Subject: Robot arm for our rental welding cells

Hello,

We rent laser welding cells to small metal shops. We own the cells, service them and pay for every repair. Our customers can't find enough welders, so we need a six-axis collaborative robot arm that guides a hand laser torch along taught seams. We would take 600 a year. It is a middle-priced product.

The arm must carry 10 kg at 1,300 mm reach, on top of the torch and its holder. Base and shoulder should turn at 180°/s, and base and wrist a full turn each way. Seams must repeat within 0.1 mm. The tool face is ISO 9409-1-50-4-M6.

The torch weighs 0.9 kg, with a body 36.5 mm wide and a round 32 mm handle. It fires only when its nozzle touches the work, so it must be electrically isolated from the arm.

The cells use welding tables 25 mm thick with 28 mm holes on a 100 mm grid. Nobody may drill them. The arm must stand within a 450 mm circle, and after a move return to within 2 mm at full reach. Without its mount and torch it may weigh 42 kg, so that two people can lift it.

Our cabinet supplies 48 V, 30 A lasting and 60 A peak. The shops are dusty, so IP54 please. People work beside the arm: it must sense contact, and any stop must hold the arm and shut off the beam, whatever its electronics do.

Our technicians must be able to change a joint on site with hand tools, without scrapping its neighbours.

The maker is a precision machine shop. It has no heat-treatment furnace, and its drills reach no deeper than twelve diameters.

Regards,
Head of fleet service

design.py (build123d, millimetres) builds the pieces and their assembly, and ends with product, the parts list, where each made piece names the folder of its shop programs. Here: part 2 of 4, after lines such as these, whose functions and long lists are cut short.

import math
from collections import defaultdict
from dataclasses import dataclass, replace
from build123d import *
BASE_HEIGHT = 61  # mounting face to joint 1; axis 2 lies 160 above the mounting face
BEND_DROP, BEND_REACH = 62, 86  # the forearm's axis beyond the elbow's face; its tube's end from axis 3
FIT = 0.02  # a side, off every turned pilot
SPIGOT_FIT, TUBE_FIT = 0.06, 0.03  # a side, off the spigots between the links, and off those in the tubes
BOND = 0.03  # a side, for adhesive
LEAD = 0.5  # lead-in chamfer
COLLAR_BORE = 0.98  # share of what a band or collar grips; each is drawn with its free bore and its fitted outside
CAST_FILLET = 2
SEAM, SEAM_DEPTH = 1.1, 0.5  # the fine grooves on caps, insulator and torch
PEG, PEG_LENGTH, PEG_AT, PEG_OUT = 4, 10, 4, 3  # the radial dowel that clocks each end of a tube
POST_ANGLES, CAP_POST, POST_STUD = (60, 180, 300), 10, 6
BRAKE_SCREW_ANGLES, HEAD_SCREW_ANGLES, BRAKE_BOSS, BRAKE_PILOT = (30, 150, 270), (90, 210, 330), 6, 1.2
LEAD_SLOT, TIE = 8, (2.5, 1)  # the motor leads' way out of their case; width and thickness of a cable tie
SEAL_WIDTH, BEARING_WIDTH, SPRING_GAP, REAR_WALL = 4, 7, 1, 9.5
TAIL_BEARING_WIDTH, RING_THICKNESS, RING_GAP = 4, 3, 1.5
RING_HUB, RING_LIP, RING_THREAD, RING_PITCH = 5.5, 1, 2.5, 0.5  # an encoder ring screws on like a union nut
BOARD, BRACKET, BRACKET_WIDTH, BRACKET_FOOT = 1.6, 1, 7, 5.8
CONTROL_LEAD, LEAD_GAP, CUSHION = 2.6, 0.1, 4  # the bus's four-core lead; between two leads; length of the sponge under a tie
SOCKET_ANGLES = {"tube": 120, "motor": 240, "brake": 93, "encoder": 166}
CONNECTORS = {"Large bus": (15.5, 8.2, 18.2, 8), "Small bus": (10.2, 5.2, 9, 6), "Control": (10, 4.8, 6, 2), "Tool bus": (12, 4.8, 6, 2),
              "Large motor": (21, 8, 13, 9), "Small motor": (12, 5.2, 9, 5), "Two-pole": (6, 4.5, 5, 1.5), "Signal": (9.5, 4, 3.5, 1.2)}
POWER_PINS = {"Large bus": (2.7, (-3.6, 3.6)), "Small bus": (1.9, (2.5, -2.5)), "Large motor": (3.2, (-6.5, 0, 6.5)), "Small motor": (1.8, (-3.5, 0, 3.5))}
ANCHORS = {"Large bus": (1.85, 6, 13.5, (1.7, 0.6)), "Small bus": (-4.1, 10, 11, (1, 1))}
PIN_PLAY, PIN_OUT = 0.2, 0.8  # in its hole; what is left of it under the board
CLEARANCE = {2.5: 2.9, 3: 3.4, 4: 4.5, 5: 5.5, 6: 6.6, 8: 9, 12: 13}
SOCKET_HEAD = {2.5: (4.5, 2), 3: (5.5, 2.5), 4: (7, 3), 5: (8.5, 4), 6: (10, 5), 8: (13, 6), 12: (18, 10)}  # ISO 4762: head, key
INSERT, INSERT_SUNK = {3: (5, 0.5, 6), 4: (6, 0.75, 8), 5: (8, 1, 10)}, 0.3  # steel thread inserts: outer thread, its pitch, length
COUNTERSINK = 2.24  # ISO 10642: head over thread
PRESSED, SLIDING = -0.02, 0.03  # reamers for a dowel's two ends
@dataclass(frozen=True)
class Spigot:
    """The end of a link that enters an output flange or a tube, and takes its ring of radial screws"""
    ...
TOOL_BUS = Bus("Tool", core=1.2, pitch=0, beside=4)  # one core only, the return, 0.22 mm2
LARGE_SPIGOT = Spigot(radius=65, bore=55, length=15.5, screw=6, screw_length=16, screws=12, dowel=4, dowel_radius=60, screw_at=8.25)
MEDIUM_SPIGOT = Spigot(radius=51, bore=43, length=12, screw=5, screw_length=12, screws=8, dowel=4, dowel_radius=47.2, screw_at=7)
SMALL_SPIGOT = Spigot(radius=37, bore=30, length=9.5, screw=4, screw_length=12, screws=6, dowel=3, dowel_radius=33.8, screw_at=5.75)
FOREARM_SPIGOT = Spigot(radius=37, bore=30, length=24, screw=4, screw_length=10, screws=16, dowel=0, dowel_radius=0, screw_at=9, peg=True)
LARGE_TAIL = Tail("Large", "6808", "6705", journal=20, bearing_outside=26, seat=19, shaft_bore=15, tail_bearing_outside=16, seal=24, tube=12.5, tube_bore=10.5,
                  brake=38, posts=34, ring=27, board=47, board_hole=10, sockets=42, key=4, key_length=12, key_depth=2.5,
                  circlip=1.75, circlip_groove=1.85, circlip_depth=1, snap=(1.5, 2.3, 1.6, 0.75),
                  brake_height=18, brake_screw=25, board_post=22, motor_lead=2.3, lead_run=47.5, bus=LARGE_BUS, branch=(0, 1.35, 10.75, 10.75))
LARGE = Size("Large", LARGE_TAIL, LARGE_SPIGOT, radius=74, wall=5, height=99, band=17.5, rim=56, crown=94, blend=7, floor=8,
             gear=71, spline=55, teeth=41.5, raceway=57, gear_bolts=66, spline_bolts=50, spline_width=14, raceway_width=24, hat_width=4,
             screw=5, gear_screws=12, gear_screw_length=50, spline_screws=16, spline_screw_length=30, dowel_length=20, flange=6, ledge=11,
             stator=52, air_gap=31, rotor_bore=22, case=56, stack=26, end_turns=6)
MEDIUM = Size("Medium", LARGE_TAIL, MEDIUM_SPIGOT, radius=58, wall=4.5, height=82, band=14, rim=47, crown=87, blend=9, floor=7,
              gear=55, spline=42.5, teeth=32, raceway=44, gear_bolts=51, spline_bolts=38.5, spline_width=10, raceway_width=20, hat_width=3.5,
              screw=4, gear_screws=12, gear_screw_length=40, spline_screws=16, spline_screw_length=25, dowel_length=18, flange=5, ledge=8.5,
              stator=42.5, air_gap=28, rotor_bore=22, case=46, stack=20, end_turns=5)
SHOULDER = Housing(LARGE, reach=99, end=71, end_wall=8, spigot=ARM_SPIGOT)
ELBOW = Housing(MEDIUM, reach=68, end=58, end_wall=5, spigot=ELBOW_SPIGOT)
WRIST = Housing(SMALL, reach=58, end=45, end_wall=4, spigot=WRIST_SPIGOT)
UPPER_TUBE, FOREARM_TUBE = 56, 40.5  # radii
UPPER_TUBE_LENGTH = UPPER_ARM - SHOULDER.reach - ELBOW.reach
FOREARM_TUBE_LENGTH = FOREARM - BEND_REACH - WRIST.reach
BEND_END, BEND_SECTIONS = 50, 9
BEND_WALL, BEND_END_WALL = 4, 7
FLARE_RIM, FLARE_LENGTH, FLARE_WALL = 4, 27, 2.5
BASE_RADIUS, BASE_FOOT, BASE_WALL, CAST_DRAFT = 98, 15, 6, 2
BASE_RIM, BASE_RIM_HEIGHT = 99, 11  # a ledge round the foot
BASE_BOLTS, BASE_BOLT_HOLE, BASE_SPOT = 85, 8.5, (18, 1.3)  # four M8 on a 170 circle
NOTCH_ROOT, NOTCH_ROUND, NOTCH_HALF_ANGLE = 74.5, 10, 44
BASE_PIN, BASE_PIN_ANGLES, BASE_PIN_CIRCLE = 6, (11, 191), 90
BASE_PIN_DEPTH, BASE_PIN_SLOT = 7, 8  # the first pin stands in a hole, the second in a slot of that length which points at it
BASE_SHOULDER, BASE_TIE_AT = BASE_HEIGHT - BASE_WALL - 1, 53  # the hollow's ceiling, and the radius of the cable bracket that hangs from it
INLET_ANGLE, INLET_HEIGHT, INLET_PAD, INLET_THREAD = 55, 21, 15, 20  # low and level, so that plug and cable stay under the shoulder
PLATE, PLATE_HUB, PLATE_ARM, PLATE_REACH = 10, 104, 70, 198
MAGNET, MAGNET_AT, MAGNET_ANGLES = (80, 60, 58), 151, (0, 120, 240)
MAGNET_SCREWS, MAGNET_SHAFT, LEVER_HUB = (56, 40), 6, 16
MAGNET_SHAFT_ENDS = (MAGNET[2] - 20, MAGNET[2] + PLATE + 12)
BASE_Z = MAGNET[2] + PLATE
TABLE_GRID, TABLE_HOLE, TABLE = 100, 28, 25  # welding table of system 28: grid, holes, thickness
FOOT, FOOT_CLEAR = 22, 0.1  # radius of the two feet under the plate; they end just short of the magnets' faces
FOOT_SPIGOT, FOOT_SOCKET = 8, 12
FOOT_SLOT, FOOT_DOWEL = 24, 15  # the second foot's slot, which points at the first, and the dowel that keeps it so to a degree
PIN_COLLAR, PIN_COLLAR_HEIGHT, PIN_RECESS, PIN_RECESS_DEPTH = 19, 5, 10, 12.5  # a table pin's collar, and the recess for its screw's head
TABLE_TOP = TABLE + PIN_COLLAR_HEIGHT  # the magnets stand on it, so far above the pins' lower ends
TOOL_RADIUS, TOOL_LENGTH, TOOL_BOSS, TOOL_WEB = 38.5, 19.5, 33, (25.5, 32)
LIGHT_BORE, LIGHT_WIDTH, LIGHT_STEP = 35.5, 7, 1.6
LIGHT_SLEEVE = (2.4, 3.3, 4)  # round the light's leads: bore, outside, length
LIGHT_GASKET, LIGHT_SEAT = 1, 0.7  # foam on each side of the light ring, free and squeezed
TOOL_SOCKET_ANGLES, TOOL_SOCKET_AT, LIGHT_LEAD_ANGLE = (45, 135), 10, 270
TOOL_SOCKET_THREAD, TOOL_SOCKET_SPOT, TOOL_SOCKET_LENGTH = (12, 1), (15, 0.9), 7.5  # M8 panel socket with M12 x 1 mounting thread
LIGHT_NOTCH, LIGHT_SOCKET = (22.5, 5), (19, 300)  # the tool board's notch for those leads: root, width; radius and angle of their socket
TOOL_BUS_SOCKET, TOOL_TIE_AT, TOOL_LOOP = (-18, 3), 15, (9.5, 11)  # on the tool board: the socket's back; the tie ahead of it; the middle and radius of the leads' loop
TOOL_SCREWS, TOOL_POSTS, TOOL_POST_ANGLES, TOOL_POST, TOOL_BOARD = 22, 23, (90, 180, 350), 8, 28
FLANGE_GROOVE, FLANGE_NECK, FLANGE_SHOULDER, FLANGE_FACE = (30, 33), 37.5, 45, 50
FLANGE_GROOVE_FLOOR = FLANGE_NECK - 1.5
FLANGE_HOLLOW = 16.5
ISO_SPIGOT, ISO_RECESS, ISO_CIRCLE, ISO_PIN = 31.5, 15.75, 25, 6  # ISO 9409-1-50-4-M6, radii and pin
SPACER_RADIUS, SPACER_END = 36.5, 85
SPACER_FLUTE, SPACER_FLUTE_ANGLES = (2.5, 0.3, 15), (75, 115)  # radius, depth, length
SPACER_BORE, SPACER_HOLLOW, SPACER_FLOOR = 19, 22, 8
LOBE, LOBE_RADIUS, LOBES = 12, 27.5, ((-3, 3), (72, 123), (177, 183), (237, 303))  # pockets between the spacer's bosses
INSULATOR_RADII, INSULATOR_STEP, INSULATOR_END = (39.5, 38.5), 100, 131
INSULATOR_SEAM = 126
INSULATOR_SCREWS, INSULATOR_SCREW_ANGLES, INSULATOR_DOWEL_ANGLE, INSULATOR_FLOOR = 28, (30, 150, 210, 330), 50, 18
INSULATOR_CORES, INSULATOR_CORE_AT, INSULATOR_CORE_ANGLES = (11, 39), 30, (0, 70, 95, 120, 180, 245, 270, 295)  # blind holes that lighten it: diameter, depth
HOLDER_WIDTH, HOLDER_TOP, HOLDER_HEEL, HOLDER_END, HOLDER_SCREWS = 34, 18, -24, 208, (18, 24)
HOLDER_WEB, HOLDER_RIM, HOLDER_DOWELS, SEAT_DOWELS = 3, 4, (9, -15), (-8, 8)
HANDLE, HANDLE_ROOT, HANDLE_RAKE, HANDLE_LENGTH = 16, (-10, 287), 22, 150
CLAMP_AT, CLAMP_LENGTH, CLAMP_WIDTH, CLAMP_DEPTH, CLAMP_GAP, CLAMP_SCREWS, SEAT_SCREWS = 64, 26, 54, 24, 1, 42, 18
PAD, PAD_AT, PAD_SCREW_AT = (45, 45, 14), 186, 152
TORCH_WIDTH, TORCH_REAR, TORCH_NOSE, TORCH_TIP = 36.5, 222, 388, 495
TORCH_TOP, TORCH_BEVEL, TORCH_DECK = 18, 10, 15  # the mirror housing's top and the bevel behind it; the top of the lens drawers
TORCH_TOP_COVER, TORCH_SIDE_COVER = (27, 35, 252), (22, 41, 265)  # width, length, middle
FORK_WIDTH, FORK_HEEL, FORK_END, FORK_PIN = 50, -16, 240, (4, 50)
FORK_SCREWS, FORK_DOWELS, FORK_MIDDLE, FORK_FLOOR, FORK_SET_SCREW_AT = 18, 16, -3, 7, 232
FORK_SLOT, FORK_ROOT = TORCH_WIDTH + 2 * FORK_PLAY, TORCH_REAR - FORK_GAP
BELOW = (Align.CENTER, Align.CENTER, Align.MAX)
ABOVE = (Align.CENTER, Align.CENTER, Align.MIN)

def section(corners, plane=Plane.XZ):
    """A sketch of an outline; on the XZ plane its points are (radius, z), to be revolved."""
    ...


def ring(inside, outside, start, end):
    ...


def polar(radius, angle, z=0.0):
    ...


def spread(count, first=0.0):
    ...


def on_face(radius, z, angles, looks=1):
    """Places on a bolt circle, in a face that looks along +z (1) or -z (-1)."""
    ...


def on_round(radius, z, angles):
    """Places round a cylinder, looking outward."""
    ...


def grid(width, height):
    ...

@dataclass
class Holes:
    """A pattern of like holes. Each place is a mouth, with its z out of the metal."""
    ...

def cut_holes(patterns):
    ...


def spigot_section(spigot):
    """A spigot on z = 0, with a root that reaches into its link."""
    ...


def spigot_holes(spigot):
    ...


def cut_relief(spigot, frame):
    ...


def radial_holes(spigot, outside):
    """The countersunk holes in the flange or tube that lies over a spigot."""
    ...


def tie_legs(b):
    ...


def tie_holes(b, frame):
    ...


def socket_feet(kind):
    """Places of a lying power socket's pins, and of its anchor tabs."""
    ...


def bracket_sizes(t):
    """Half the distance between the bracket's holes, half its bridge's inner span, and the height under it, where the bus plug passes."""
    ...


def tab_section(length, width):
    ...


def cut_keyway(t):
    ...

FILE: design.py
def make_stator(s):
    start, end, coil = s.z_stack, s.z_stack + s.stack, s.stator - 2.5
    with BuildPart() as stator:
        revolve(section([(s.air_gap + 0.3, start), (s.air_gap + 2, start), (s.air_gap + 2, start - s.end_turns, 1), (coil, start - s.end_turns, 1), (coil, start),
                         (s.stator - BOND, start), (s.stator - BOND, end, 0.3), (coil, end), (coil, end + s.end_turns, 0.5), (s.air_gap + 2, end + s.end_turns, 1),
                         (s.air_gap + 2, end), (s.air_gap + 0.3, end)]), Axis.Z)
    return stator.part


def make_ring(inside, outside, start, end):
    """A plain ring with broken edges."""
    with BuildPart() as piece:
        revolve(section([(*corner, 0.3) for corner in ring(inside, outside, start, end)]), Axis.Z)
    return piece.part


def make_rotor(s):
    return make_ring(s.rotor_bore, s.air_gap - 0.3, s.z_stack, s.z_stack + s.stack)


def make_encoder_ring(t, thread, bore, z):
    """A coded ring, from z on, on its hub. The hub's lip seats on the end of the shaft or tube, at z = 0, and has slots for a key."""
    hub = thread + 2
    with BuildPart() as coded:
        revolve(section([(bore, 0), (thread, 0), (thread, -RING_HUB, 0.3), (hub, -RING_HUB), (hub, RING_LIP), (bore, RING_LIP)]), Axis.Z)
        revolve(section(ring(hub, t.ring, z, z + RING_THICKNESS)), Axis.Z)
        with Locations((0, 0, RING_LIP)):
            Box(2 * hub + 0.5, 2.5, 0.6, align=BELOW, mode=Mode.SUBTRACT)
    return coded.part


def make_motor_encoder_ring(t):
    return make_encoder_ring(t, t.seat, t.tail_bearing_outside - 0.7, RING_LIP - RING_THICKNESS)


def make_output_encoder_ring(t):
    return make_encoder_ring(t, t.tube, t.tube_bore, -RING_HUB)


def ball_track(bore, width, play):
    r, middle, ball = bore + width / 4 + play, width / 2, width / 6
    return [(r, 0), (r, middle - ball), (r + ball, middle), (r, middle + ball), (r, width)]


def make_bearing_inner(bore, width=BEARING_WIDTH):
    with BuildPart() as inner:
        revolve(section([*ball_track(bore, width, 0), (bore, width, 0.3), (bore, 0, 0.3)]), Axis.Z)
    return inner.part


def make_bearing_outer(bore, outside, width=BEARING_WIDTH):
    with BuildPart() as outer:
        revolve(section([*ball_track(bore, width, FIT), (outside, width, 0.3), (outside, 0, 0.3)]), Axis.Z)
    return outer.part


def make_wave_spring(t):
    return make_ring(t.bearing_outside - 2.2, t.bearing_outside - 0.4, 0, SPRING_GAP)


def make_shaft_seal(shaft, outside):
    lip = shaft - 0.3
    with BuildPart() as seal:
        revolve(section([(shaft + 0.5, 0), (outside + 0.1, 0), (outside + 0.1, SEAL_WIDTH), (outside - 1.2, SEAL_WIDTH), (outside - 1.2, 1.2),
                         (shaft + 1.5, 1.2), (shaft + 1.2, 3.2), (shaft + 0.3, 3.2), (lip, 2.5)]), Axis.Z)
    return seal.part


def make_o_ring(radius):
    with BuildPart() as o_ring:
        Torus(radius, 0.5)
    return o_ring.part


def make_open_ring(inside, outside, gap, thickness):
    with BuildPart() as clip:
        with BuildSketch():
            Circle(outside)
            Circle(inside, mode=Mode.SUBTRACT)
            Rectangle(outside + 1, gap, align=(Align.MAX, Align.CENTER), mode=Mode.SUBTRACT)
        extrude(amount=thickness)
    return clip.part


def make_circlip(t):
    return make_open_ring(t.seat - t.circlip_depth, t.seat + 2.5, 3, -t.circlip)


def make_shaft_ring(t):
    thickness, width, _, depth = t.snap
    return make_open_ring(t.journal - depth, t.journal - depth + width, 3, -thickness)


def make_bore_ring(t):
    thickness, width, _, depth = t.snap
    return make_open_ring(t.bearing_outside + depth - width, t.bearing_outside + depth, 8, thickness)


def make_key(t):
    with BuildPart() as key:
        with BuildSketch(Plane.YZ):
            SlotOverall(t.key_length, t.key, rotation=90)
        extrude(amount=t.key)
    return key.part


def brake_threads(t):
    return [Holes(on_face(t.posts, t.brake_height + up, angles), 3, 7, "tap", blind=True) for up, angles in ((0, POST_ANGLES), (BRAKE_BOSS, HEAD_SCREW_ANGLES))]


def make_brake(t):
    """Magnet, springs, armature and counter plate, with three bosses for the read head."""
    bore, disc = t.seat + 4, t.posts - 3
    with BuildPart() as brake:
        revolve(section([(bore, 0), (t.brake, 0), (t.brake, t.brake_height, 0.5), (bore, t.brake_height), (bore, 5.15), (disc, 5.15), (disc, 2), (bore, 2)]), Axis.Z)
        with Locations(*on_face(t.posts, t.brake_height, HEAD_SCREW_ANGLES)):
            Cylinder(3, BRAKE_BOSS, align=ABOVE)
        cut_holes([Holes(on_face(t.posts, t.brake_height, BRAKE_SCREW_ANGLES), CLEARANCE[3], t.brake_height), *brake_threads(t)])
    return brake.part


def make_brake_disc(t):
    hub, rim = t.seat + 3.5, t.posts - 3.5
    with BuildPart() as disc:
        revolve(section([(t.seat, 0, 0.3), (hub, 0), (hub, 2.05), (rim, 2.05), (rim, 5.1), (hub, 5.1), (hub, t.key_length + 1.5), (t.seat, t.key_length + 1.5)]), Axis.Z)
        cut_keyway(t)
    return disc.part


def make_read_head(t):
    """One board between the two coded rings, clear of the posts. Two opposed sensors on each side cancel run-out; a Wiegand wire counts the output's turns without supply."""
    with BuildPart() as head:
        with BuildSketch():
            Circle(t.brake - 0.5)
            Circle(t.tube + 1.5, mode=Mode.SUBTRACT)
            with PolarLocations(t.posts, 3, HEAD_SCREW_ANGLES[0]):
                Circle(1.6, mode=Mode.SUBTRACT)
            with PolarLocations(t.posts + 3, 3, POST_ANGLES[0]):
                SlotCenterToCenter(6, 8, mode=Mode.SUBTRACT)
            with PolarLocations(t.brake - 3, 1, SOCKET_ANGLES["motor"]):  # a flat, where the motor's plug passes
                Rectangle(t.brake, t.brake, align=(Align.MIN, Align.CENTER), mode=Mode.SUBTRACT)
        extrude(amount=BOARD)
        with Locations(*[Rot(0, 0, a) * Pos(t.ring - 2.5, 0, BOARD / 2) for a in spread(2, SOCKET_ANGLES["encoder"])]):
            Box(5, 5, BOARD + 1.6)
        with Locations(Rot(0, 0, BRAKE_SCREW_ANGLES[0]) * Pos(t.ring + 3, 0, BOARD)):
            Box(4, 12, 4, align=ABOVE)
    return head.part


def make_grommet(t):
    """At each end of a cable tube; the leads slide and turn freely in it."""
    bore, outside, rim = t.tube_bore - 0.7, t.tube_bore + 0.2, t.tube_bore + 1.2
    with BuildPart() as grommet:
        revolve(section([(bore, -4), (outside, -4), (outside, 0), (rim, 0), (rim, 1), (bore, 1, 0.6)]), Axis.Z)
    return grommet.part


def make_cable_grip(b):
    """Sponge between the tied leads and the bracket or board."""
    left, right = tie_legs(b)
    with BuildPart() as grip:
        with Locations(((left + right) / 2, 0)):
            Box(round(right - left) - 3, CUSHION, round(2 * b.plug_axis - b.thickest_lead + 1.2) / 2, align=ABOVE)
    return grip.part


def make_cable_tie(b):
    (width, thickness), (left, right), top = TIE, tie_legs(b), b.plug_axis + b.thickest_lead / 2
    with BuildPart() as tie:
        with BuildSketch(Plane.XZ):
            with Locations(((left + right) / 2, (top - BOARD) / 2)):
                RectangleRounded(right - left + thickness, top + BOARD + 2 * thickness, thickness + 0.3)
                RectangleRounded(right - left - thickness, top + BOARD, 0.3, mode=Mode.SUBTRACT)
        extrude(amount=width / 2, both=True)
    return tie.part


def make_post(length):
    """M3 hexagon post: stud below, thread above."""
    with BuildPart() as post:
        with BuildSketch():
            RegularPolygon(2.75, 6, major_radius=False)
        extrude(amount=length)
        Cylinder(1.5, POST_STUD, align=BELOW)
        with Locations((0, 0, length)):
            Hole(1.5, POST_STUD + 1)
    return post.part


def mated(kind):
    return CONNECTORS[kind][2] + CONNECTORS[kind][3]


def keyed(width, thickness):
    return section([(-width / 2, -thickness / 2), (width / 2, -thickness / 2, thickness / 3), (width / 2, thickness / 2), (-width / 2, thickness / 2)], Plane.XY)


def engaged(kind):
    return min(CONNECTORS[kind][2] - 1.7, 7.5)


def make_socket(kind):
    width, thickness, length, _ = CONNECTORS[kind]
    with BuildPart() as socket:
        Box(width, thickness, length, align=ABOVE)
        extrude(Pos(0, 0, length) * keyed(width - 1.4, thickness - 1.4), engaged(kind) + 0.2, dir=(0, 0, -1), mode=Mode.SUBTRACT)
    return socket.part


def lying(kind):
    """A socket's own frame when it lies on a board, with its mouth toward +x."""
    return Location(Plane((0, 0, CONNECTORS[kind][1] / 2), x_dir=(0, 1, 0), z_dir=(1, 0, 0)))


def make_power_socket(kind):
    """A lying socket, with its two bent pins and its two anchor tabs."""
    (pins, tabs), (pins_at, _, _, (length, width)), pin = socket_feet(kind), ANCHORS[kind], (POWER_PINS[kind][0] - PIN_PLAY) / 2
    axis, body, foot = CONNECTORS[kind][1] / 2, lying(kind) * make_socket(kind), Pos(0, 0, -BOARD - PIN_OUT)
    with BuildPart() as socket:
        add(body)
        with Locations(*[foot * p for p in pins]):
            Cylinder(pin, BOARD + PIN_OUT + axis, align=ABOVE)
        with Locations(*[Pos(-pin, 0, axis) * p for p in pins]):
            Box(abs(pins_at) + pin + 0.5, 2 * pin + PIN_PLAY, 2 * pin, align=(Align.MIN, Align.CENTER, Align.CENTER))
        for place in tabs:
            extrude(foot * place * tab_section(length - PIN_PLAY, width - PIN_PLAY), BOARD + PIN_OUT + 0.5)
            with Locations(place):
                Box(length + 0.5, 1.3, 0.6, align=ABOVE)
    return lying(kind).inverse() * socket.part


def make_plug(kind):
    width, thickness, _, grip = CONNECTORS[kind]
    with BuildPart() as plug:
        Box(width, thickness, grip, align=ABOVE)
        extrude(keyed(width - 1.4 + FIT, thickness - 1.4 + FIT), engaged(kind), dir=(0, 0, -1))
    return plug.part


def make_screw(d, length):
    """ISO 4762."""
    head, key = SOCKET_HEAD[d]
    with BuildPart() as screw:
        revolve(section([(0, -length), (d / 2, -length, 0.1 * d), (d / 2, 0), (head / 2, 0), (head / 2, d, 0.08 * d), (0, d)]), Axis.Z)
        with BuildSketch(Plane.XY.offset(d)):
            RegularPolygon(key / 2, 6, major_radius=False)
        extrude(amount=-0.55 * d, mode=Mode.SUBTRACT)
    return screw.part


def make_countersunk_screw(d, length):
    """ISO 10642."""
    head = COUNTERSINK * d
    with BuildPart() as screw:
        revolve(section([(0, -length), (d / 2, -length, 0.1 * d), (d / 2, (d - head) / 2), (head / 2, 0), (0, 0)]), Axis.Z)
        with BuildSketch():
            RegularPolygon(SOCKET_HEAD[d - 1][1] / 2, 6, major_radius=False)
        extrude(amount=-0.44 * d, mode=Mode.SUBTRACT)
    return screw.part


def make_set_screw(d, length):
    """ISO 4026."""
    with BuildPart() as screw:
        revolve(section([(0, -length), (d / 2, -length, 0.15 * d), (d / 2, 0), (0, 0)]), Axis.Z)
        with BuildSketch():
            RegularPolygon(d / 4, 6, major_radius=False)
        extrude(amount=-0.4 * d, mode=Mode.SUBTRACT)
    return screw.part


def make_insert(d):
    """Threaded inside and out; it is driven in on a screw with a lock nut."""
    outside, _, length = INSERT[d]
    with BuildPart() as insert:
        revolve(section([(d / 2, -length), (outside / 2, -length, 0.3), (outside / 2, 0), (d / 2, 0)]), Axis.Z)
    return insert.part


def make_washer(bore, outside, thickness):
    with BuildPart() as washer:
        Cylinder(outside / 2, thickness, align=ABOVE)
        Hole(bore / 2)
    return washer.part


def make_dowel(d, length):
    """ISO 2338."""
    with BuildPart() as dowel:
        revolve(section([(0, 0), (d / 2, 0, 0.1 * d), (d / 2, length, 0.1 * d), (0, length)]), Axis.Z)
    return dowel.part


# ================================================================ tubes, elbow bend and their covers
@dataclass(frozen=True)
class Tube:
    radius: float
    length: float
    lower: Spigot
    upper: Spigot


UPPER = Tube(UPPER_TUBE, UPPER_TUBE_LENGTH, SHOULDER.spigot, ELBOW.spigot)
FORE = Tube(FOREARM_TUBE, FOREARM_TUBE_LENGTH, FOREARM_SPIGOT, WRIST.spigot)


def far_end(tube):
    return Pos(0, 0, tube.length) * Rot(180, 0, 0)


def tube_section(tube):
    """Each end is bored to its spigot"""
    seat, low, high = tube.lower.radius, tube.lower.length + 1, tube.length - tube.upper.length - 1
    return [(seat, 0, LEAD), (tube.radius, 0, 0.3), (tube.radius, tube.length, 0.3), (seat, tube.length, LEAD), (seat, high), (seat - 0.5, high - 0.5), (seat - 0.5, low + 0.5), (seat, low)]


def tube_holes(tube):
    return [radial_holes(tube.lower, tube.radius), radial_holes(tube.upper, tube.radius).moved(far_end(tube))]


def make_tube(tube):
    with BuildPart() as arm:
        revolve(section(tube_section(tube)), Axis.Z)
        cut_holes(tube_holes(tube))
        with BuildSketch(Plane.YZ):  # a notch in each end for its spigot's radial dowel
            with Locations((0, 0), (0, tube.length)):
                SlotCenterToCenter(2 * PEG_AT + 1, PEG + SLIDING, rotation=90)
        extrude(amount=-tube.radius - 1, mode=Mode.SUBTRACT)
    return arm.part


def flare_sketch(inside=False):
    """The flare's half section, or that of its whole hollow."""
    grip, rim = COLLAR_BORE * UPPER_TUBE, SHOULDER.end
    with BuildSketch(Plane.XZ) as sketch:
        with BuildLine():
            if inside:
                Polyline((grip, FLARE_LENGTH - 11), (grip, FLARE_LENGTH), (0, FLARE_LENGTH), (0, 0), (rim - FLARE_WALL - 0.5, 0), (rim - FLARE_WALL - 0.8, FLARE_RIM - 1.5))
                RadiusArc((rim - FLARE_WALL - 0.8, FLARE_RIM - 1.5), (grip, FLARE_LENGTH - 11), 40)
            else:
                Polyline((UPPER_TUBE + 1.3, FLARE_LENGTH), (0, FLARE_LENGTH), (0, 0), (rim, 0), (rim - 0.3, FLARE_RIM))
                RadiusArc((rim - 0.3, FLARE_RIM), (UPPER_TUBE + 1.3, FLARE_LENGTH), 28)
        make_face()
    return sketch.sketch


def make_flare():
    """Covers the upper tube's screws at the shoulder."""
    with BuildPart() as flare:
        revolve(flare_sketch(), Axis.Z)
        revolve(flare_sketch(inside=True), Axis.Z, mode=Mode.SUBTRACT)
    return flare.part


def make_collar(radius, length, rounding):
    """Covers the forearm tube's screws at either end."""
    with BuildPart() as collar:
        revolve(section(ring(COLLAR_BORE * FOREARM_TUBE, radius, 0, length)), Axis.Z)
        fillet(collar.edges().group_by(Axis.Z)[-1].sort_by(SortBy.LENGTH)[-1], rounding)
    return collar.part


BEND_FRAME = Location(Plane((BEND_REACH, 0, -BEND_DROP), x_dir=(0, 0, -1), z_dir=(1, 0, 0)))


def bend_loft(inset):
    """Round sections between the inner and the outer curve of the bend, from past the elbow's face to past the forearm's."""
    near, far, past = MEDIUM.radius, BEND_DROP - BEND_END, 4
    throat, rounds = 14, []
    for k in range(BEND_SECTIONS):
        turn = math.radians(90 * k / (BEND_SECTIONS - 1))
        inner = Vector(near + throat * (1 - math.cos(turn)), 0, -2 - (far - 2) * math.sin(turn))
        outer = Vector(near + throat - (2 * near + throat) * math.cos(turn) ** 0.9, 0, -2 - (BEND_DROP + BEND_END - 2) * math.sin(turn) ** 0.9)
        rounds.append((inner, outer))
    rounds = [(Vector(near, 0, past), Vector(-near, 0, past)), *rounds,
              (Vector(BEND_REACH + past, 0, -far), Vector(BEND_REACH + past, 0, -BEND_DROP - BEND_END))]
    sketches = []
    for inner, outer in rounds:
        with BuildSketch(Plane((inner + outer) / 2, x_dir=inner - outer, z_dir=(inner - outer).cross(Vector(0, 1, 0)))) as sketch:
            Circle((inner - outer).length / 2 - inset)
        sketches.append(sketch.sketch)
    with BuildPart() as body:
        loft(sketches)
    return body.part


def bend_skin():
    with BuildPart() as skin:
        add(bend_loft(0))
        split(bisect_by=Plane.XY, keep=Keep.BOTTOM)
        split(bisect_by=Plane.YZ.offset(BEND_REACH), keep=Keep.BOTTOM)
        revolve(section(spigot_section(MEDIUM_SPIGOT)), Axis.Z)
        revolve(section(spigot_section(FOREARM_SPIGOT), Plane(BEND_FRAME * Plane.XZ.location)), Axis((0, 0, -BEND_DROP), (1, 0, 0)))
    return skin.part


def bend_room():
    with BuildPart() as room:
        add(bend_loft(BEND_WALL))
        split(bisect_by=Plane.XY.offset(-MEDIUM.wall), keep=Keep.BOTTOM)
        split(bisect_by=Plane.YZ.offset(BEND_REACH - BEND_END_WALL), keep=Keep.BOTTOM)
        fillet(room.faces().filter_by(GeomType.PLANE).edges(), CAST_FILLET)
        for frame, spigot in ((Location(), MEDIUM_SPIGOT), (BEND_FRAME, FOREARM_SPIGOT)):
            with Locations(frame * Pos(0, 0, -BEND_END_WALL - 1)):
                Cylinder(spigot.bore, BEND_END_WALL + spigot.length + 25, align=ABOVE)
    return room.part


def bend_holes():
    return [*spigot_holes(MEDIUM_SPIGOT), *[holes.moved(BEND_FRAME) for holes in spigot_holes(FOREARM_SPIGOT)]]


def make_elbow_bend():
    with BuildPart() as bend:
        add(bend_skin())
        add(bend_room(), mode=Mode.SUBTRACT)
        cut_relief(MEDIUM_SPIGOT, Location())
        cut_holes(bend_holes())
    return bend.part


# ================================================================ base and mounting plate
BASE_CONE = math.degrees(math.atan2(BASE_RADIUS - LARGE.radius, BASE_HEIGHT - BASE_FOOT))
INLET_FRAME = Rot(0, 0, INLET_ANGLE) * Pos(BASE_RIM + 0.5, 0, INLET_HEIGHT) * Rot(0, 90 - CAST_DRAFT, 0)
BASE_BRACKET = Rot(0, 0, INLET_ANGLE) * Pos(BASE_TIE_AT, 0, BASE_SHOULDER - LARGE_TAIL.board_post) * Rot(0, 0, 90) * Rot(180, 0, 0)
BASE_POSTS = [BASE_BRACKET * Pos(side * bracket_sizes(LARGE_TAIL)[0], 0, -LARGE_TAIL.board_post) for side in (-1, 1)]


def notch(angle, z, grown=0.0):
    """A sketch of the V notch round a base bolt, grown all round."""
    half = math.radians(NOTCH_HALF_ANGLE)
    apex, reach = NOTCH_ROOT + NOTCH_ROUND - (NOTCH_ROUND + grown) / math.sin(half), 55
    with BuildSketch(Plane.XY.offset(z).rotated((0, 0, angle))) as sketch:
        Polygon((apex, 0), (apex + reach, -reach * math.tan(half)), (apex + reach, reach * math.tan(half)), align=None)
        fillet(sketch.vertices().sort_by(Axis.X)[0], NOTCH_ROUND + grown)
    return sketch.sketch


def base_draft(height):
    return height * math.tan(math.radians(CAST_DRAFT))

def base_skin(stock=0.0):
    top, spigot = BASE_HEIGHT + stock, LARGE_SPIGOT.radius - SPIGOT_FIT + stock
    cone_top = LARGE.radius - stock * math.tan(math.radians(BASE_CONE))
    with BuildPart() as skin:
        revolve(section([(0, -stock), (BASE_RIM + base_draft(BASE_RIM_HEIGHT + stock), -stock), (BASE_RIM, BASE_RIM_HEIGHT),
                         (BASE_RADIUS + base_draft(BASE_FOOT - BASE_RIM_HEIGHT), BASE_RIM_HEIGHT + 1), (BASE_RADIUS, BASE_FOOT), (cone_top, top),
                         (spigot + bool(stock) * base_draft(LARGE_SPIGOT.length), top), (spigot, top + LARGE_SPIGOT.length, 0.8), (0, top + LARGE_SPIGOT.length)]), Axis.Z)
        for angle in spread(4):
            loft([notch(angle, BASE_FOOT - 0.2), notch(angle, top + 1, base_draft(BASE_HEIGHT - BASE_FOOT))], mode=Mode.SUBTRACT)
        with BuildSketch(Plane(INLET_FRAME)):  # the socket's boss runs down to the foot
            shoulder, foot = polar(INLET_PAD, 90 + CAST_DRAFT), (INLET_HEIGHT + 5, INLET_PAD + base_draft(INLET_HEIGHT + 5))
            with BuildLine():
                Polyline(shoulder, foot, (foot[0], -foot[1]), (shoulder.X, -shoulder.Y))
                ThreePointArc((shoulder.X, -shoulder.Y), (-INLET_PAD, 0), shoulder)
            make_face()
        extrude(amount=-INLET_PAD)
        split(bisect_by=Plane.XY.offset(-stock), keep=Keep.TOP)
    return skin.part


def base_room():
    """Hollow from below, between the four bolts' feet"""
    inside, shoulder, bore = BASE_RADIUS - 9, BASE_SHOULDER, LARGE_SPIGOT.bore
    with BuildPart() as room:
        with BuildSketch(Plane.XZ) as hollow:
            Polygon((0, -5), (inside + base_draft(23), -5), (inside, BASE_FOOT + 3), (LARGE.radius - 4, shoulder), (bore + base_draft(22), shoulder), (bore - base_draft(5), shoulder + 27), (0, shoulder + 27), align=None)
            fillet([v for v in hollow.vertices() if v.X > bore + 5 and v.Y > 0], 2 * CAST_FILLET)
        revolve(axis=Axis.Z)
        for angle in spread(4):
            loft([notch(angle, -6, BASE_WALL - 0.8), notch(angle, shoulder + 1, BASE_WALL + 1.6)], mode=Mode.SUBTRACT)
    return room.part


def base_holes():
    spot, depth = BASE_SPOT
    return [Holes(on_face(BASE_BOLTS, BASE_FOOT, spread(4)), BASE_BOLT_HOLE, BASE_FOOT, counterbore=(spot, depth), above=BASE_HEIGHT - BASE_FOOT),
            Holes(on_face(BASE_PIN_CIRCLE, 0, BASE_PIN_ANGLES[:1], -1), BASE_PIN + SLIDING, BASE_PIN_DEPTH, "ream", blind=True),
            Holes(BASE_POSTS, 3, POST_STUD + 1, "tap", blind=True),
            Holes([INLET_FRAME], INLET_THREAD, 18, "tap"),
            *[holes.moved(Pos(0, 0, BASE_HEIGHT)) for holes in spigot_holes(LARGE_SPIGOT)]]


def make_base():
    with BuildPart() as base:
        add(base_skin())
        add(base_room(), mode=Mode.SUBTRACT)
        cut_relief(LARGE_SPIGOT, Pos(0, 0, BASE_HEIGHT))
        cut_holes(base_holes())
        with BuildSketch():
            with PolarLocations(BASE_PIN_CIRCLE, 1, BASE_PIN_ANGLES[1]):
                SlotOverall(BASE_PIN_SLOT, BASE_PIN + SLIDING)
        extrude(amount=BASE_PIN_DEPTH, mode=Mode.SUBTRACT)
    return base.part


def make_inlet():
    """M23 socket for the cabinet's cable"""
    with BuildPart() as inlet:
        revolve(section([(0, -9), (INLET_THREAD / 2, -9, 1), (INLET_THREAD / 2, 0), (11.5, 0), (11.5, 19, 1), (9.5, 19), (9.5, 9), (0, 9)]), Axis.Z)
        with BuildSketch():
            RegularPolygon(12, 6, major_radius=False)
        extrude(amount=5)
    return inlet.part


MAGNET_FRAMES = [Rot(0, 0, angle) * Pos(MAGNET_AT, 0, 0) for angle in MAGNET_ANGLES]
FOOT_FRAMES = [Pos(side * TABLE_GRID / 2, side * TABLE_GRID / 2) * Rot(0, 0, 45) for side in (1, -1)]  # x runs along the line between them


def plate_sketch():
    with BuildSketch() as sketch:
        Circle(PLATE_HUB)
        with PolarLocations(PLATE_REACH / 2, 3, MAGNET_ANGLES[0]):
            RectangleRounded(PLATE_REACH, PLATE_ARM, 8)
        fillet([v for v in sketch.vertices() if abs(math.hypot(v.X, v.Y) - PLATE_HUB) < 0.01 and abs(v.Y) > 1], 20)
    return sketch.sketch


def plate_holes():
    top = Pos(0, 0, PLATE)
    return [Holes([top * f * p for f in MAGNET_FRAMES for p in grid(*MAGNET_SCREWS)], CLEARANCE[8], PLATE),
            Holes([top * f for f in MAGNET_FRAMES], 2 * MAGNET_SHAFT + 1, PLATE),
            Holes(on_face(BASE_BOLTS, PLATE, spread(4)), 8, PLATE, "tap"),
            Holes(on_face(BASE_PIN_CIRCLE, PLATE, BASE_PIN_ANGLES), BASE_PIN + PRESSED, PLATE, "ream"),
            Holes([top * f for f in FOOT_FRAMES], 2 * FOOT_SPIGOT, PLATE, "ream"),
            Holes([top * FOOT_FRAMES[1] * Pos(FOOT_DOWEL, 0)], CLEARANCE[4], PLATE)]


def make_mounting_plate():
    with BuildPart() as plate:
        extrude(plate_sketch(), PLATE)
        cut_holes(plate_holes())
    return plate.part


def table_foot_section(slotted=False):
    spigot, socket = FOOT_SPIGOT - FIT / 2, TABLE_HOLE / 2
    sole = [(0, FOOT_CLEAR)] if slotted else [(0, FOOT_SOCKET), (socket, FOOT_SOCKET), (socket, FOOT_CLEAR, LEAD)]
    return [*sole, (FOOT, FOOT_CLEAR, 1), (FOOT, MAGNET[2], LEAD), (spigot, MAGNET[2]), (spigot, BASE_Z - 1, LEAD), (0, BASE_Z - 1)]


def table_foot_holes():
    """The upper thread begins under the spigot"""
    top, sleeve, thread = on_face(0, BASE_Z - 1, [0]), PLATE - 1, 20.5
    return [Holes(top, 12.5, sleeve, blind=True), Holes(top, 12, sleeve + thread, "tap", blind=True), Holes(on_face(0, FOOT_SOCKET, [0], -1), 12, thread, "tap", blind=True)]


def make_table_foot():
    with BuildPart() as foot:
        revolve(section(table_foot_section()), Axis.Z)
        cut_holes(table_foot_holes())
    return foot.part


def foot_dowel_holes():
    return [Holes(on_face(FOOT_DOWEL, MAGNET[2], [0]), 4 + PRESSED, 6, "ream", blind=True)]


def make_slotted_foot():
    """Its pin bears across the slot and floats 0.5 each way along it, which takes up the errors in the pitch of table, plate and feet"""
    with BuildPart() as foot:
        revolve(section(table_foot_section(slotted=True)), Axis.Z)
        Box(3 * FOOT, FOOT_SLOT, FOOT_SOCKET, align=ABOVE, mode=Mode.SUBTRACT)
        cut_holes([*table_foot_holes(), *foot_dowel_holes()])
    return foot.part


def table_pin_section():
    """It goes up through a hole of the table into its foot. Its collar meets the table before its end meets the foot, so the screw clamps the table"""
    bore, outside, z_collar, z_seat = CLEARANCE[12] / 2, TABLE_HOLE / 2 - FIT / 2, LEAD - TABLE, PIN_RECESS_DEPTH - TABLE_TOP
    return [(PIN_RECESS, -TABLE_TOP, LEAD), (PIN_COLLAR, -TABLE_TOP, 1), (PIN_COLLAR, z_collar), (outside, z_collar), (outside, FOOT_SOCKET, 1), (bore, FOOT_SOCKET),
            (bore, z_seat), (PIN_RECESS, z_seat)]


def make_table_pin():
    with BuildPart() as pin:
        revolve(section(table_pin_section()), Axis.Z)
    return pin.part


PIN_FLATS, PIN_FLATS_START = FOOT_SLOT - 4 * FIT, -1  # across them, and how far under the table's top they begin


def make_flatted_pin():
    """Round in the table, and with two flats for the slotted foot."""
    with BuildPart() as pin:
        revolve(section(table_pin_section()), Axis.Z)
        with Locations(*[Rot(0, 0, a) * Pos(0, PIN_FLATS / 2, PIN_FLATS_START) for a in spread(2)]):
            Box(TABLE_HOLE, TABLE_HOLE, TABLE_HOLE, align=(Align.CENTER, Align.MIN, Align.MIN), mode=Mode.SUBTRACT)
    return pin.part


def magnet_holes():
    return [Holes([Pos(0, 0, MAGNET[2]) * p for p in grid(*MAGNET_SCREWS)], 8, 12, "tap", blind=True)]


def magnet_shaft_holes():
    return [Holes([Pos(0, 0, MAGNET_SHAFT_ENDS[1])], 5, 9, "tap", blind=True)]


def lever_seat(play=0.0):
    """The magnet's shaft with its flat"""
    with BuildSketch() as seat:
        Circle(MAGNET_SHAFT + play)
        split(bisect_by=Plane.YZ.offset(MAGNET_SHAFT - 1 + play), keep=Keep.BOTTOM)
    return seat.sketch


def make_magnet():
    with BuildPart() as magnet:
        Box(*MAGNET, align=ABOVE)
        chamfer(magnet.edges().filter_by(Axis.Z), 3)
        with Locations((0, 0, MAGNET[2])):
            Hole(MAGNET_SHAFT + SLIDING, MAGNET[2] - MAGNET_SHAFT_ENDS[0] + SLIDING)
        cut_holes(magnet_holes())
    return magnet.part


def make_magnet_shaft():
    """Half a turn switches the magnet off."""
    start, end = MAGNET_SHAFT_ENDS
    with BuildPart() as shaft:
        with Locations((0, 0, start)):
            Cylinder(MAGNET_SHAFT, BASE_Z - start, align=ABOVE)
        extrude(Pos(0, 0, BASE_Z) * lever_seat(), end - BASE_Z)
        cut_holes(magnet_shaft_holes())
    return shaft.part


def make_magnet_lever():
    with BuildPart() as lever:
        Cylinder(11, LEVER_HUB, align=ABOVE)
        with BuildLine(Plane.XZ) as arm:
            ThreePointArc((-8, 8), (-26, 20), (-44, 44))
        with BuildSketch(Plane(arm.line @ 0, z_dir=arm.line % 0)):
            Circle(4)
        sweep(path=arm.line)
        with Locations(arm.line @ 1):
            Sphere(8)
        extrude(lever_seat(SLIDING), 11, mode=Mode.SUBTRACT)
        Cylinder(CLEARANCE[5] / 2, LEVER_HUB, align=ABOVE, mode=Mode.SUBTRACT)
    return lever.part


# ================================================================ tool end
FLIP = Rot(180, 0, 0)


def tool_body_section():
    spigot, z_light = SMALL_SPIGOT, TOOL_LENGTH + LIGHT_STEP
    return [(spigot.bore, -spigot.length, LEAD), (spigot.radius - SPIGOT_FIT, -spigot.length, 0.8), (spigot.radius - SPIGOT_FIT, 0), (TOOL_RADIUS, 0), (TOOL_RADIUS, TOOL_LENGTH),
            (LIGHT_BORE - 0.05, TOOL_LENGTH), (LIGHT_BORE - 0.05, z_light, 0.3), (TOOL_BOSS - FIT, z_light), (TOOL_BOSS - FIT, TOOL_WEB[1], LEAD),
            (FLANGE_HOLLOW, TOOL_WEB[1]), (FLANGE_HOLLOW, TOOL_WEB[0]), (spigot.bore, TOOL_WEB[0])]


TOOL_SCREW_ANGLES = spread(4, 22.5)
TOOL_DOWEL_ANGLE = 230
Z_LIGHT = TOOL_LENGTH + (LIGHT_STEP + LIGHT_WIDTH) / 2


def tool_body_holes():
    web = TOOL_WEB[1] - TOOL_WEB[0]
    return [Holes(on_face(TOOL_SCREWS, TOOL_WEB[1], TOOL_SCREW_ANGLES), CLEARANCE[5], web),
            Holes(on_face(TOOL_POSTS, TOOL_WEB[1], TOOL_POST_ANGLES), 3, web, "tap"),
            Holes(on_face(TOOL_SCREWS, TOOL_WEB[1], [TOOL_DOWEL_ANGLE]), 3 + SLIDING, web, "ream"),
            Holes(on_round(TOOL_RADIUS, TOOL_SOCKET_AT, TOOL_SOCKET_ANGLES), TOOL_SOCKET_THREAD[0], TOOL_RADIUS - SMALL_SPIGOT.bore + 1, "tap",
                  counterbore=TOOL_SOCKET_SPOT, fine=TOOL_SOCKET_THREAD[1]),
            Holes(on_round(TOOL_BOSS, Z_LIGHT, [LIGHT_LEAD_ANGLE]), LIGHT_SLEEVE[1], TOOL_BOSS - SMALL_SPIGOT.bore + 0.5),
            *[holes.moved(FLIP) for holes in spigot_holes(SMALL_SPIGOT)]]


def make_tool_body():
    with BuildPart() as body:
        revolve(section(tool_body_section()), Axis.Z)
        cut_holes(tool_body_holes())
    return body.part


def light_ring_section():
    return ring(LIGHT_BORE, TOOL_RADIUS, TOOL_LENGTH + LIGHT_SEAT, TOOL_LENGTH + LIGHT_WIDTH - LIGHT_SEAT)


def make_light_ring():
    with BuildPart() as light:
        revolve(section(light_ring_section()), Axis.Z)
    return light.part


def make_light_gasket():
    with BuildPart() as gasket:
        Cylinder(TOOL_RADIUS, LIGHT_GASKET, align=ABOVE)
        Hole(LIGHT_BORE)
    return gasket.part


def make_lead_sleeve():
    bore, outside, length = LIGHT_SLEEVE
    with BuildPart() as sleeve:
        Cylinder(outside / 2 + 0.05, length, align=BELOW)
        Hole(bore / 2)
    return sleeve.part


def make_light_strip():
    return make_ring(TOOL_BOSS - FIT + BOND, TOOL_BOSS + 1.5, Z_LIGHT - 2, Z_LIGHT + 2)


def tool_flange_section():
    start, z_recess = TOOL_LENGTH + LIGHT_WIDTH, FLANGE_FACE - 6
    return [(0, z_recess - 4), (FLANGE_HOLLOW, z_recess - 4), (FLANGE_HOLLOW, TOOL_WEB[1], 0.3), (TOOL_BOSS, TOOL_WEB[1]), (TOOL_BOSS, start, LEAD), (TOOL_RADIUS, start), (TOOL_RADIUS, FLANGE_GROOVE[0], 0.3), (FLANGE_NECK, FLANGE_GROOVE[0]),
            (FLANGE_NECK, FLANGE_SHOULDER, LEAD), (ISO_SPIGOT - FIT, FLANGE_SHOULDER), (ISO_SPIGOT - FIT, FLANGE_FACE, LEAD), (ISO_RECESS, FLANGE_FACE, LEAD), (ISO_RECESS, z_recess), (0, z_recess)]


def tool_flange_holes():
    return [Holes(on_face(ISO_CIRCLE, FLANGE_FACE, spread(4)), 6, 10, "tap", blind=True),
            Holes(on_face(ISO_CIRCLE, FLANGE_FACE, [45]), ISO_PIN, 6, "ream", blind=True),
            Holes(on_face(TOOL_SCREWS, TOOL_WEB[1], TOOL_SCREW_ANGLES, -1), 5, 12, "tap", blind=True),
            Holes(on_face(TOOL_SCREWS, TOOL_WEB[1], [TOOL_DOWEL_ANGLE], -1), 3 + PRESSED, 5, "ream", blind=True)]


def make_tool_flange():
    with BuildPart() as flange:
        revolve(section(tool_flange_section()), Axis.Z)
        revolve(section(ring(FLANGE_GROOVE_FLOOR, TOOL_RADIUS, *FLANGE_GROOVE)), Axis.Z, mode=Mode.SUBTRACT)
        cut_holes(tool_flange_holes())
    return flange.part


TOOL_BUS_PLACE = Pos(*TOOL_BUS_SOCKET)  # on the board's top face; the control lead leaves the plug's middle, the return its first pole
TOOL_TIE = TOOL_BUS_PLACE * Pos(TOOL_TIE_AT, -TOOL_BUS.beside) * Rot(0, 0, 90)


def make_tool_board():
    """Behind the tool flange, with all its sockets on the face toward the joint"""
    root, width = LIGHT_NOTCH
    with BuildPart() as board:
        with BuildSketch():
            Circle(TOOL_BOARD)
            with Locations(*[polar(TOOL_POSTS, -a) for a in TOOL_POST_ANGLES]):
                Circle(1.6, mode=Mode.SUBTRACT)
            with Locations(*tie_holes(TOOL_BUS, TOOL_TIE)):
                Circle(1.5, mode=Mode.SUBTRACT)
            with PolarLocations(root, 1, -LIGHT_LEAD_ANGLE):
                RectangleRounded(TOOL_BOARD, width, 1.5, align=(Align.MIN, Align.CENTER), mode=Mode.SUBTRACT)
        extrude(amount=BOARD)
    return board.part


def make_tool_socket():
    """The plug on its pigtail passes through its tapped hole."""
    thread, collar = TOOL_SOCKET_THREAD[0] / 2, TOOL_SOCKET_SPOT[0] / 2 - 0.5
    with BuildPart() as socket:
        revolve(section([(0, -TOOL_SOCKET_LENGTH), (thread, -TOOL_SOCKET_LENGTH, LEAD), (thread, 0), (collar, 0), (collar, 2), (3, 2), (3, 7), (0, 7)]), Axis.Z)
    return socket.part


def make_tool_plug():
    """Angled M8 plug; its lead leaves along +x."""
    with BuildPart() as plug:
        Cylinder(5, 19, align=ABOVE)
        fillet(plug.edges().sort_by(Axis.Z)[-1], 2.5)
        with Locations(Plane((0, 0, 14), z_dir=(1, 0, 0))):
            Cone(4.5, 3.3, 30, align=ABOVE)
        Cylinder(3 - FIT, 5, align=ABOVE, mode=Mode.SUBTRACT)
    return plug.part


# ================================================================ torch holder and torch
def spacer_section():
    start = FLANGE_SHOULDER + 0.2
    return [(SPACER_BORE, FLANGE_FACE, LEAD), (ISO_SPIGOT, FLANGE_FACE), (ISO_SPIGOT, start, LEAD), (SPACER_RADIUS, start, 1), (SPACER_RADIUS, SPACER_END, LEAD),
            (SPACER_HOLLOW, SPACER_END, LEAD), (SPACER_HOLLOW, FLANGE_FACE + SPACER_FLOOR), (SPACER_BORE, FLANGE_FACE + SPACER_FLOOR)]


def spacer_holes():
    return [Holes(on_face(ISO_CIRCLE, FLANGE_FACE + SPACER_FLOOR, spread(4)), CLEARANCE[6], SPACER_FLOOR),
            Holes(on_face(INSULATOR_SCREWS, SPACER_END, INSULATOR_SCREW_ANGLES), 6, 12, "tap", blind=True),
            Holes(on_face(INSULATOR_SCREWS, SPACER_END, [INSULATOR_DOWEL_ANGLE]), 4 + PRESSED, 6, "ream", blind=True),
            Holes(on_face(ISO_CIRCLE, FLANGE_FACE, [45], -1), ISO_PIN + PRESSED, 7, "ream", blind=True)]


def make_spacer():
    with BuildPart() as spacer:
        revolve(section(spacer_section()), Axis.Z)
        with BuildSketch(Plane.XY.offset(SPACER_END)):
            for start, end in LOBES:
                SlotArc(Edge.make_circle(LOBE_RADIUS, start_angle=start, end_angle=end), LOBE)
                with Locations(Rot(0, 0, start), Rot(0, 0, end)):
                    Rectangle(LOBE_RADIUS, LOBE, align=(Align.MIN, Align.CENTER))
        extrude(amount=FLANGE_FACE + SPACER_FLOOR - SPACER_END, mode=Mode.SUBTRACT)
        radius, depth, length = SPACER_FLUTE
        with Locations(*on_face(SPACER_RADIUS + radius - depth, SPACER_END, SPACER_FLUTE_ANGLES)):
            Cylinder(radius, length, align=BELOW, mode=Mode.SUBTRACT)
        cut_holes(spacer_holes())
    return spacer.part


def insulator_section():
    wide, narrow = INSULATOR_RADII
    return [(0, SPACER_END - 3), (SPACER_HOLLOW - 0.05, SPACER_END - 3, LEAD), (SPACER_HOLLOW - 0.05, SPACER_END), (wide, SPACER_END, 1), (wide, INSULATOR_STEP, 0.6),
            (narrow, INSULATOR_STEP), (narrow, INSULATOR_END, 2), (0, INSULATOR_END)]


HOLDER_SCREW_PLACES = [Pos(0, -3, 0) * p for p in grid(*HOLDER_SCREWS)]
HOLDER_FLOOR = 15
INSULATOR_GROOVE = (INSULATOR_RADII[1] - SEAM_DEPTH, INSULATOR_SEAM, INSULATOR_SEAM + SEAM)  # floor, start, end


def insulator_holes():
    """No screw reaches from the arm to the torch."""
    length = INSULATOR_END - SPACER_END
    return [Holes(on_face(INSULATOR_SCREWS, INSULATOR_END, INSULATOR_SCREW_ANGLES), CLEARANCE[6], length, counterbore=(13, length - INSULATOR_FLOOR)),
            Holes([Pos(0, y, INSULATOR_END) for y in HOLDER_DOWELS], 4 + SLIDING, 7, "ream", blind=True),
            Holes([Pos(0, 0, SPACER_END) * p * FLIP for p in HOLDER_SCREW_PLACES], CLEARANCE[5], length, counterbore=(11, length - HOLDER_FLOOR), above=3),
            Holes(on_face(INSULATOR_SCREWS, SPACER_END, [INSULATOR_DOWEL_ANGLE], -1), 4 + SLIDING, 7, "ream", blind=True),
            Holes(on_face(INSULATOR_CORE_AT, SPACER_END, INSULATOR_CORE_ANGLES, -1), *INSULATOR_CORES, blind=True)]


def make_insulator():
    with BuildPart() as insulator:
        revolve(section(insulator_section()), Axis.Z)
        floor, start, end = INSULATOR_GROOVE
        revolve(section(ring(floor, INSULATOR_RADII[0], start, end)), Axis.Z, mode=Mode.SUBTRACT)
        cut_holes(insulator_holes())
    return insulator.part


HANDLE_FRAME = Pos(0, *HANDLE_ROOT) * Rot(90 + HANDLE_RAKE, 0, 0)  # z down the handle, y to its front
CLAMP_FRAME = HANDLE_FRAME * Pos(0, 0, CLAMP_AT)
PAD_FRAME = Pos(0, HOLDER_TOP, PAD_AT) * Rot(-90, 0, 0)  # z out of its face, y toward the arm
FORK_SCREW_PLACES = [Pos(side * FORK_SCREWS / 2, FORK_MIDDLE, HOLDER_END) for side in (-1, 1)]
FORK_DOWEL_PLACES = [Pos(0, FORK_MIDDLE + side * FORK_DOWELS / 2, HOLDER_END) for side in (-1, 1)]


def holder_outline():
    """Points (y, z)."""
    upper, lower = [(CLAMP_FRAME * Pos(0, -CLAMP_DEPTH, z)).position for z in (-CLAMP_LENGTH / 2, CLAMP_LENGTH / 2)]
    return [(HOLDER_TOP, INSULATOR_END), (HOLDER_TOP, HOLDER_END), (HOLDER_HEEL, HOLDER_END), (upper.Y, upper.Z), (lower.Y, lower.Z), (HOLDER_HEEL, INSULATOR_END)]


def holder_sketch():
    with BuildSketch(Plane.YZ.offset(-HOLDER_WIDTH / 2)) as sketch:
        Polygon(*holder_outline(), align=None)
        fillet(sketch.vertices().sort_by_distance((HOLDER_HEEL, HOLDER_END, 0))[0], 12)
    return sketch.sketch


def holder_holes():
    return [Holes([Pos(0, 0, INSULATOR_END) * p * FLIP for p in HOLDER_SCREW_PLACES], 5, 11, "tap", blind=True),
            Holes([CLAMP_FRAME * Pos(x, -CLAMP_DEPTH, 0) * Rot(-90, 0, 0) for x in (-SEAT_SCREWS / 2, SEAT_SCREWS / 2)], 5, 13, "tap", blind=True),
            Holes([PAD_FRAME * Pos(0, PAD_AT - PAD_SCREW_AT, 0)], 6, 11, "tap", blind=True),
            Holes([PAD_FRAME], 5, 5, blind=True),
            Holes(FORK_SCREW_PLACES, 5, 10.5, "tap", blind=True),
            Holes(FORK_DOWEL_PLACES, 4 + PRESSED, 6, "ream", blind=True),
            Holes([Pos(0, y, INSULATOR_END) * FLIP for y in HOLDER_DOWELS], 4 + PRESSED, 6, "ream", blind=True),
            Holes([CLAMP_FRAME * Pos(0, -CLAMP_DEPTH, z) * Rot(-90, 0, 0) for z in SEAT_DOWELS], 4 + PRESSED, 6, "ream", blind=True)]


def holder_pocket():
    """Sunk into the far side, inside the rim and clear of the tapped holes"""
    start, step, top, far = INSULATOR_END + 16, PAD_SCREW_AT + 6, HOLDER_TOP - 9, 100
    seat = (CLAMP_FRAME * Pos(0, -CLAMP_DEPTH - 18, 0)).position
    with BuildSketch(Plane.YZ.offset(-HOLDER_WIDTH / 2)) as pocket:
        Polygon(*holder_outline()[::-1], align=None)
        offset(amount=-HOLDER_RIM, kind=Kind.INTERSECTION)
        Polygon((-far, start), (top - 8, start), (top - 8, step), (top, step + 8), (top, start + far), (-far, start + far), align=None, mode=Mode.INTERSECT)
        with Locations(Pos(seat.Y, seat.Z) * Rot(0, 0, HANDLE_RAKE)):
            Rectangle(far / 2, far / 2, align=(Align.CENTER, Align.MIN), mode=Mode.SUBTRACT)
        with Locations((HOLDER_HEEL - HOLDER_RIM, HOLDER_END - 15)):
            Rectangle(far, far, align=(Align.MIN, Align.MIN), mode=Mode.SUBTRACT)
        fillet(pocket.vertices(), 6.5)
    return pocket.sketch


def make_holder():
    with BuildPart() as holder:
        extrude(holder_sketch(), HOLDER_WIDTH, dir=(1, 0, 0))
        extrude(holder_pocket(), HOLDER_WIDTH - HOLDER_WEB, dir=(1, 0, 0), mode=Mode.SUBTRACT)
        cut_holes(holder_holes())
    return holder.part


def clamp_sketch(side):
    """Half of the clamp: the cap lies at +y, the seat at -y."""
    half, depth, gap = CLAMP_WIDTH / 2, CLAMP_DEPTH - (side > 0) * 2, CLAMP_GAP / 2
    with BuildSketch(Plane.XY.offset(-CLAMP_LENGTH / 2)) as sketch:
        Polygon((-half, side * gap), (half, side * gap), (half, side * depth), (-half, side * depth), align=None)
        if side > 0:
            fillet(sketch.vertices().group_by(Axis.Y)[-1], 10)
        else:
            chamfer(sketch.vertices().group_by(Axis.Y)[0], 10)
        Circle(HANDLE, mode=Mode.SUBTRACT)
    return sketch.sketch


def clamp_holes(side):
    ears = [Pos(x, 0, 0) for x in (-CLAMP_SCREWS / 2, CLAMP_SCREWS / 2)]
    if side > 0:
        return [Holes([p * Pos(0, CLAMP_DEPTH, 0) * Rot(-90, 0, 0) for p in ears], CLEARANCE[5], CLAMP_DEPTH, counterbore=(9, CLAMP_DEPTH - 10))]
    return [Holes([p * Pos(0, -CLAMP_GAP / 2, 0) * Rot(-90, 0, 0) for p in ears], 5, 11.5, "tap", blind=True),
            Holes([Pos(x, -8, 0) * Rot(-90, 0, 0) for x in (-SEAT_SCREWS / 2, SEAT_SCREWS / 2)], CLEARANCE[5], CLAMP_DEPTH - 8, counterbore=(9, CLAMP_DEPTH - 8 - 3), above=2),
            Holes([Pos(0, -HANDLE, z) * Rot(-90, 0, 0) for z in SEAT_DOWELS], 4 + SLIDING, CLAMP_DEPTH - HANDLE, "ream", above=0.5)]


def make_clamp(side):
    with BuildPart() as clamp:
        extrude(clamp_sketch(side), CLAMP_LENGTH, dir=(0, 0, 1))
        cut_holes(clamp_holes(side))
    return clamp.part


FORK_PIN_PLACE = Pos(FORK_WIDTH / 2, TORCH_TOP - TORCH_BEVEL, TORCH_REAR) * Rot(45, 0, 0) * Pos(0, 5, -FORK_PIN[0] / 2) * Rot(0, 90, 0)
FORK_SET_SCREW_PLACES = [Pos(side * FORK_WIDTH / 2, FORK_MIDDLE, FORK_SET_SCREW_AT) * Rot(0, side * 90, 0) for side in (-1, 1)]


def fork_sketch():
    back = TORCH_TOP - TORCH_BEVEL + 1
    with BuildSketch(Plane.YZ.offset(-FORK_WIDTH / 2)) as sketch:
        Polygon((FORK_HEEL, HOLDER_END), (back, HOLDER_END), (TORCH_TOP, TORCH_REAR), (TORCH_TOP, TORCH_REAR + 7), (back, FORK_END), (FORK_HEEL, FORK_END), align=None)
        fillet([v for v in sketch.vertices() if v.Y > HOLDER_END], 4)
    return sketch.sketch


def fork_holes():
    base, cheek = FORK_ROOT - HOLDER_END, (FORK_WIDTH - FORK_SLOT) / 2
    return [Holes([p * Pos(0, 0, base) for p in FORK_SCREW_PLACES], CLEARANCE[5], base, counterbore=(9, base - FORK_FLOOR)),
            Holes([p * Pos(0, 0, base) for p in FORK_DOWEL_PLACES], 4 + SLIDING, base, "ream"),
            Holes([FORK_PIN_PLACE, FORK_PIN_PLACE * Pos(0, 0, -FORK_WIDTH) * FLIP], FORK_PIN[0] + PRESSED, cheek, "ream"),
            Holes(FORK_SET_SCREW_PLACES, 5, cheek, "tap")]


def make_fork():
    """Fixes the two freedoms that the clamp's seat leaves: the torch slides up its handle until its bevel meets the cross pin, and two set screws
    aim it about the handle. Floor and cheeks stand clear, so a torch that is 0.8 longer or shorter, or 1 wider, still lies in its seat."""
    with BuildPart() as fork:
        extrude(fork_sketch(), FORK_WIDTH, dir=(1, 0, 0))
        with Locations((0, 0, FORK_ROOT)):
            Box(FORK_SLOT, FORK_WIDTH, FORK_END - FORK_ROOT, align=ABOVE, mode=Mode.SUBTRACT)
        cut_holes(fork_holes())
    return fork.part


BUTTONS = [Pos(x, y, PAD[2]) for x in (-13, 0, 13) for y in (11, -4)]


def make_pad():
    with BuildPart() as pad:
        with BuildSketch():
            RectangleRounded(*PAD[:2], 8)
        extrude(amount=PAD[2] - 1)
        with BuildSketch():
            with Locations((0, PAD_AT - PAD_SCREW_AT - 6)):
                SlotOverall(28, 16, rotation=90)
        extrude(amount=3)
        Cylinder(2.45, 4, align=BELOW)
        with Locations((0, PAD_AT - PAD_SCREW_AT, 3)):
            Hole(CLEARANCE[6] / 2)
    return pad.part


def make_pad_face():
    with BuildPart() as face:
        with BuildSketch(Plane.XY.offset(PAD[2] - 1)):
            RectangleRounded(PAD[0] - 3, PAD[1] - 3, 7)
        extrude(amount=1)
    return face.part


def make_button():
    with BuildPart() as button:
        revolve(section([(0, 0), (4.5, 0), (4.5, 1.5, 0.5), (3, 1.5), (3, 0.8), (2.5, 0.8), (2.5, 1.8, 0.4), (0, 1.8)]), Axis.Z)
    return button.part


TORCH_SCREWS = [*[Pos(side * TORCH_WIDTH / 2, 8.5, z) * Rot(0, side * 90, 0) for side in (-1, 1) for z in (300, 312)],
                *[Pos(side * x, TORCH_DECK, z) * Rot(-90, 0, 0) for side in (-1, 1) for x, z in ((11, 333.5), (7.5, 368.5))]]


def make_torch():
    """Body with mirror housing and its covers, lens drawers, lock nut, handle and trigger."""
    side = [(TORCH_TOP - TORCH_BEVEL, TORCH_REAR), (TORCH_TOP, TORCH_REAR + TORCH_BEVEL), (TORCH_TOP, 272), (TORCH_DECK, 275), (TORCH_DECK, 372),
            (10, TORCH_NOSE), (-12, TORCH_NOSE), (-22, 352), (-24, 305), (-24, 250), (-14, TORCH_REAR)]
    plan = [(-TORCH_WIDTH / 2, TORCH_REAR), (TORCH_WIDTH / 2, TORCH_REAR), (TORCH_WIDTH / 2, 345), (10, TORCH_NOSE), (-10, TORCH_NOSE), (-TORCH_WIDTH / 2, 345)]
    with BuildPart() as torch:
        extrude(section(side, Plane.YZ), TORCH_WIDTH, both=True)
        extrude(section(plan), 50, both=True, mode=Mode.INTERSECT)
        chamfer([e for e in torch.edges().filter_by(Axis.Z) if abs(e.center().X) > 17], 2.5)
        covers = [(TORCH_TOP_COVER, (0, TORCH_TOP), (0, 1, 0)), *[(TORCH_SIDE_COVER, (x * TORCH_WIDTH / 2, -2), (x, 0, 0)) for x in (-1, 1)]]
        for (width, length, middle), at, looks in covers:
            with BuildSketch(Plane((*at, middle), x_dir=(0, 0, 1), z_dir=looks)):
                RectangleRounded(length, width, 2)
                RectangleRounded(length - 2 * SEAM, width - 2 * SEAM, 2 - SEAM, mode=Mode.SUBTRACT)
            extrude(amount=-SEAM_DEPTH, mode=Mode.SUBTRACT)
        with Locations((0, TORCH_DECK, 310)):  # lens drawer's finger slot
            Box(3, 2, 38, mode=Mode.SUBTRACT)
        with Locations((0, 0, TORCH_NOSE)):
            Cylinder(9, 20, align=ABOVE)
        with Locations(HANDLE_FRAME):
            Cylinder(HANDLE, HANDLE_LENGTH, align=ABOVE)
            with Locations((0, HANDLE, 32)):
                Box(12, 12, 22)
            with Locations((0, 0, HANDLE_LENGTH)):  # QBH socket's lock ring
                Cylinder(HANDLE + 2, 24, align=BELOW)
    return torch.part
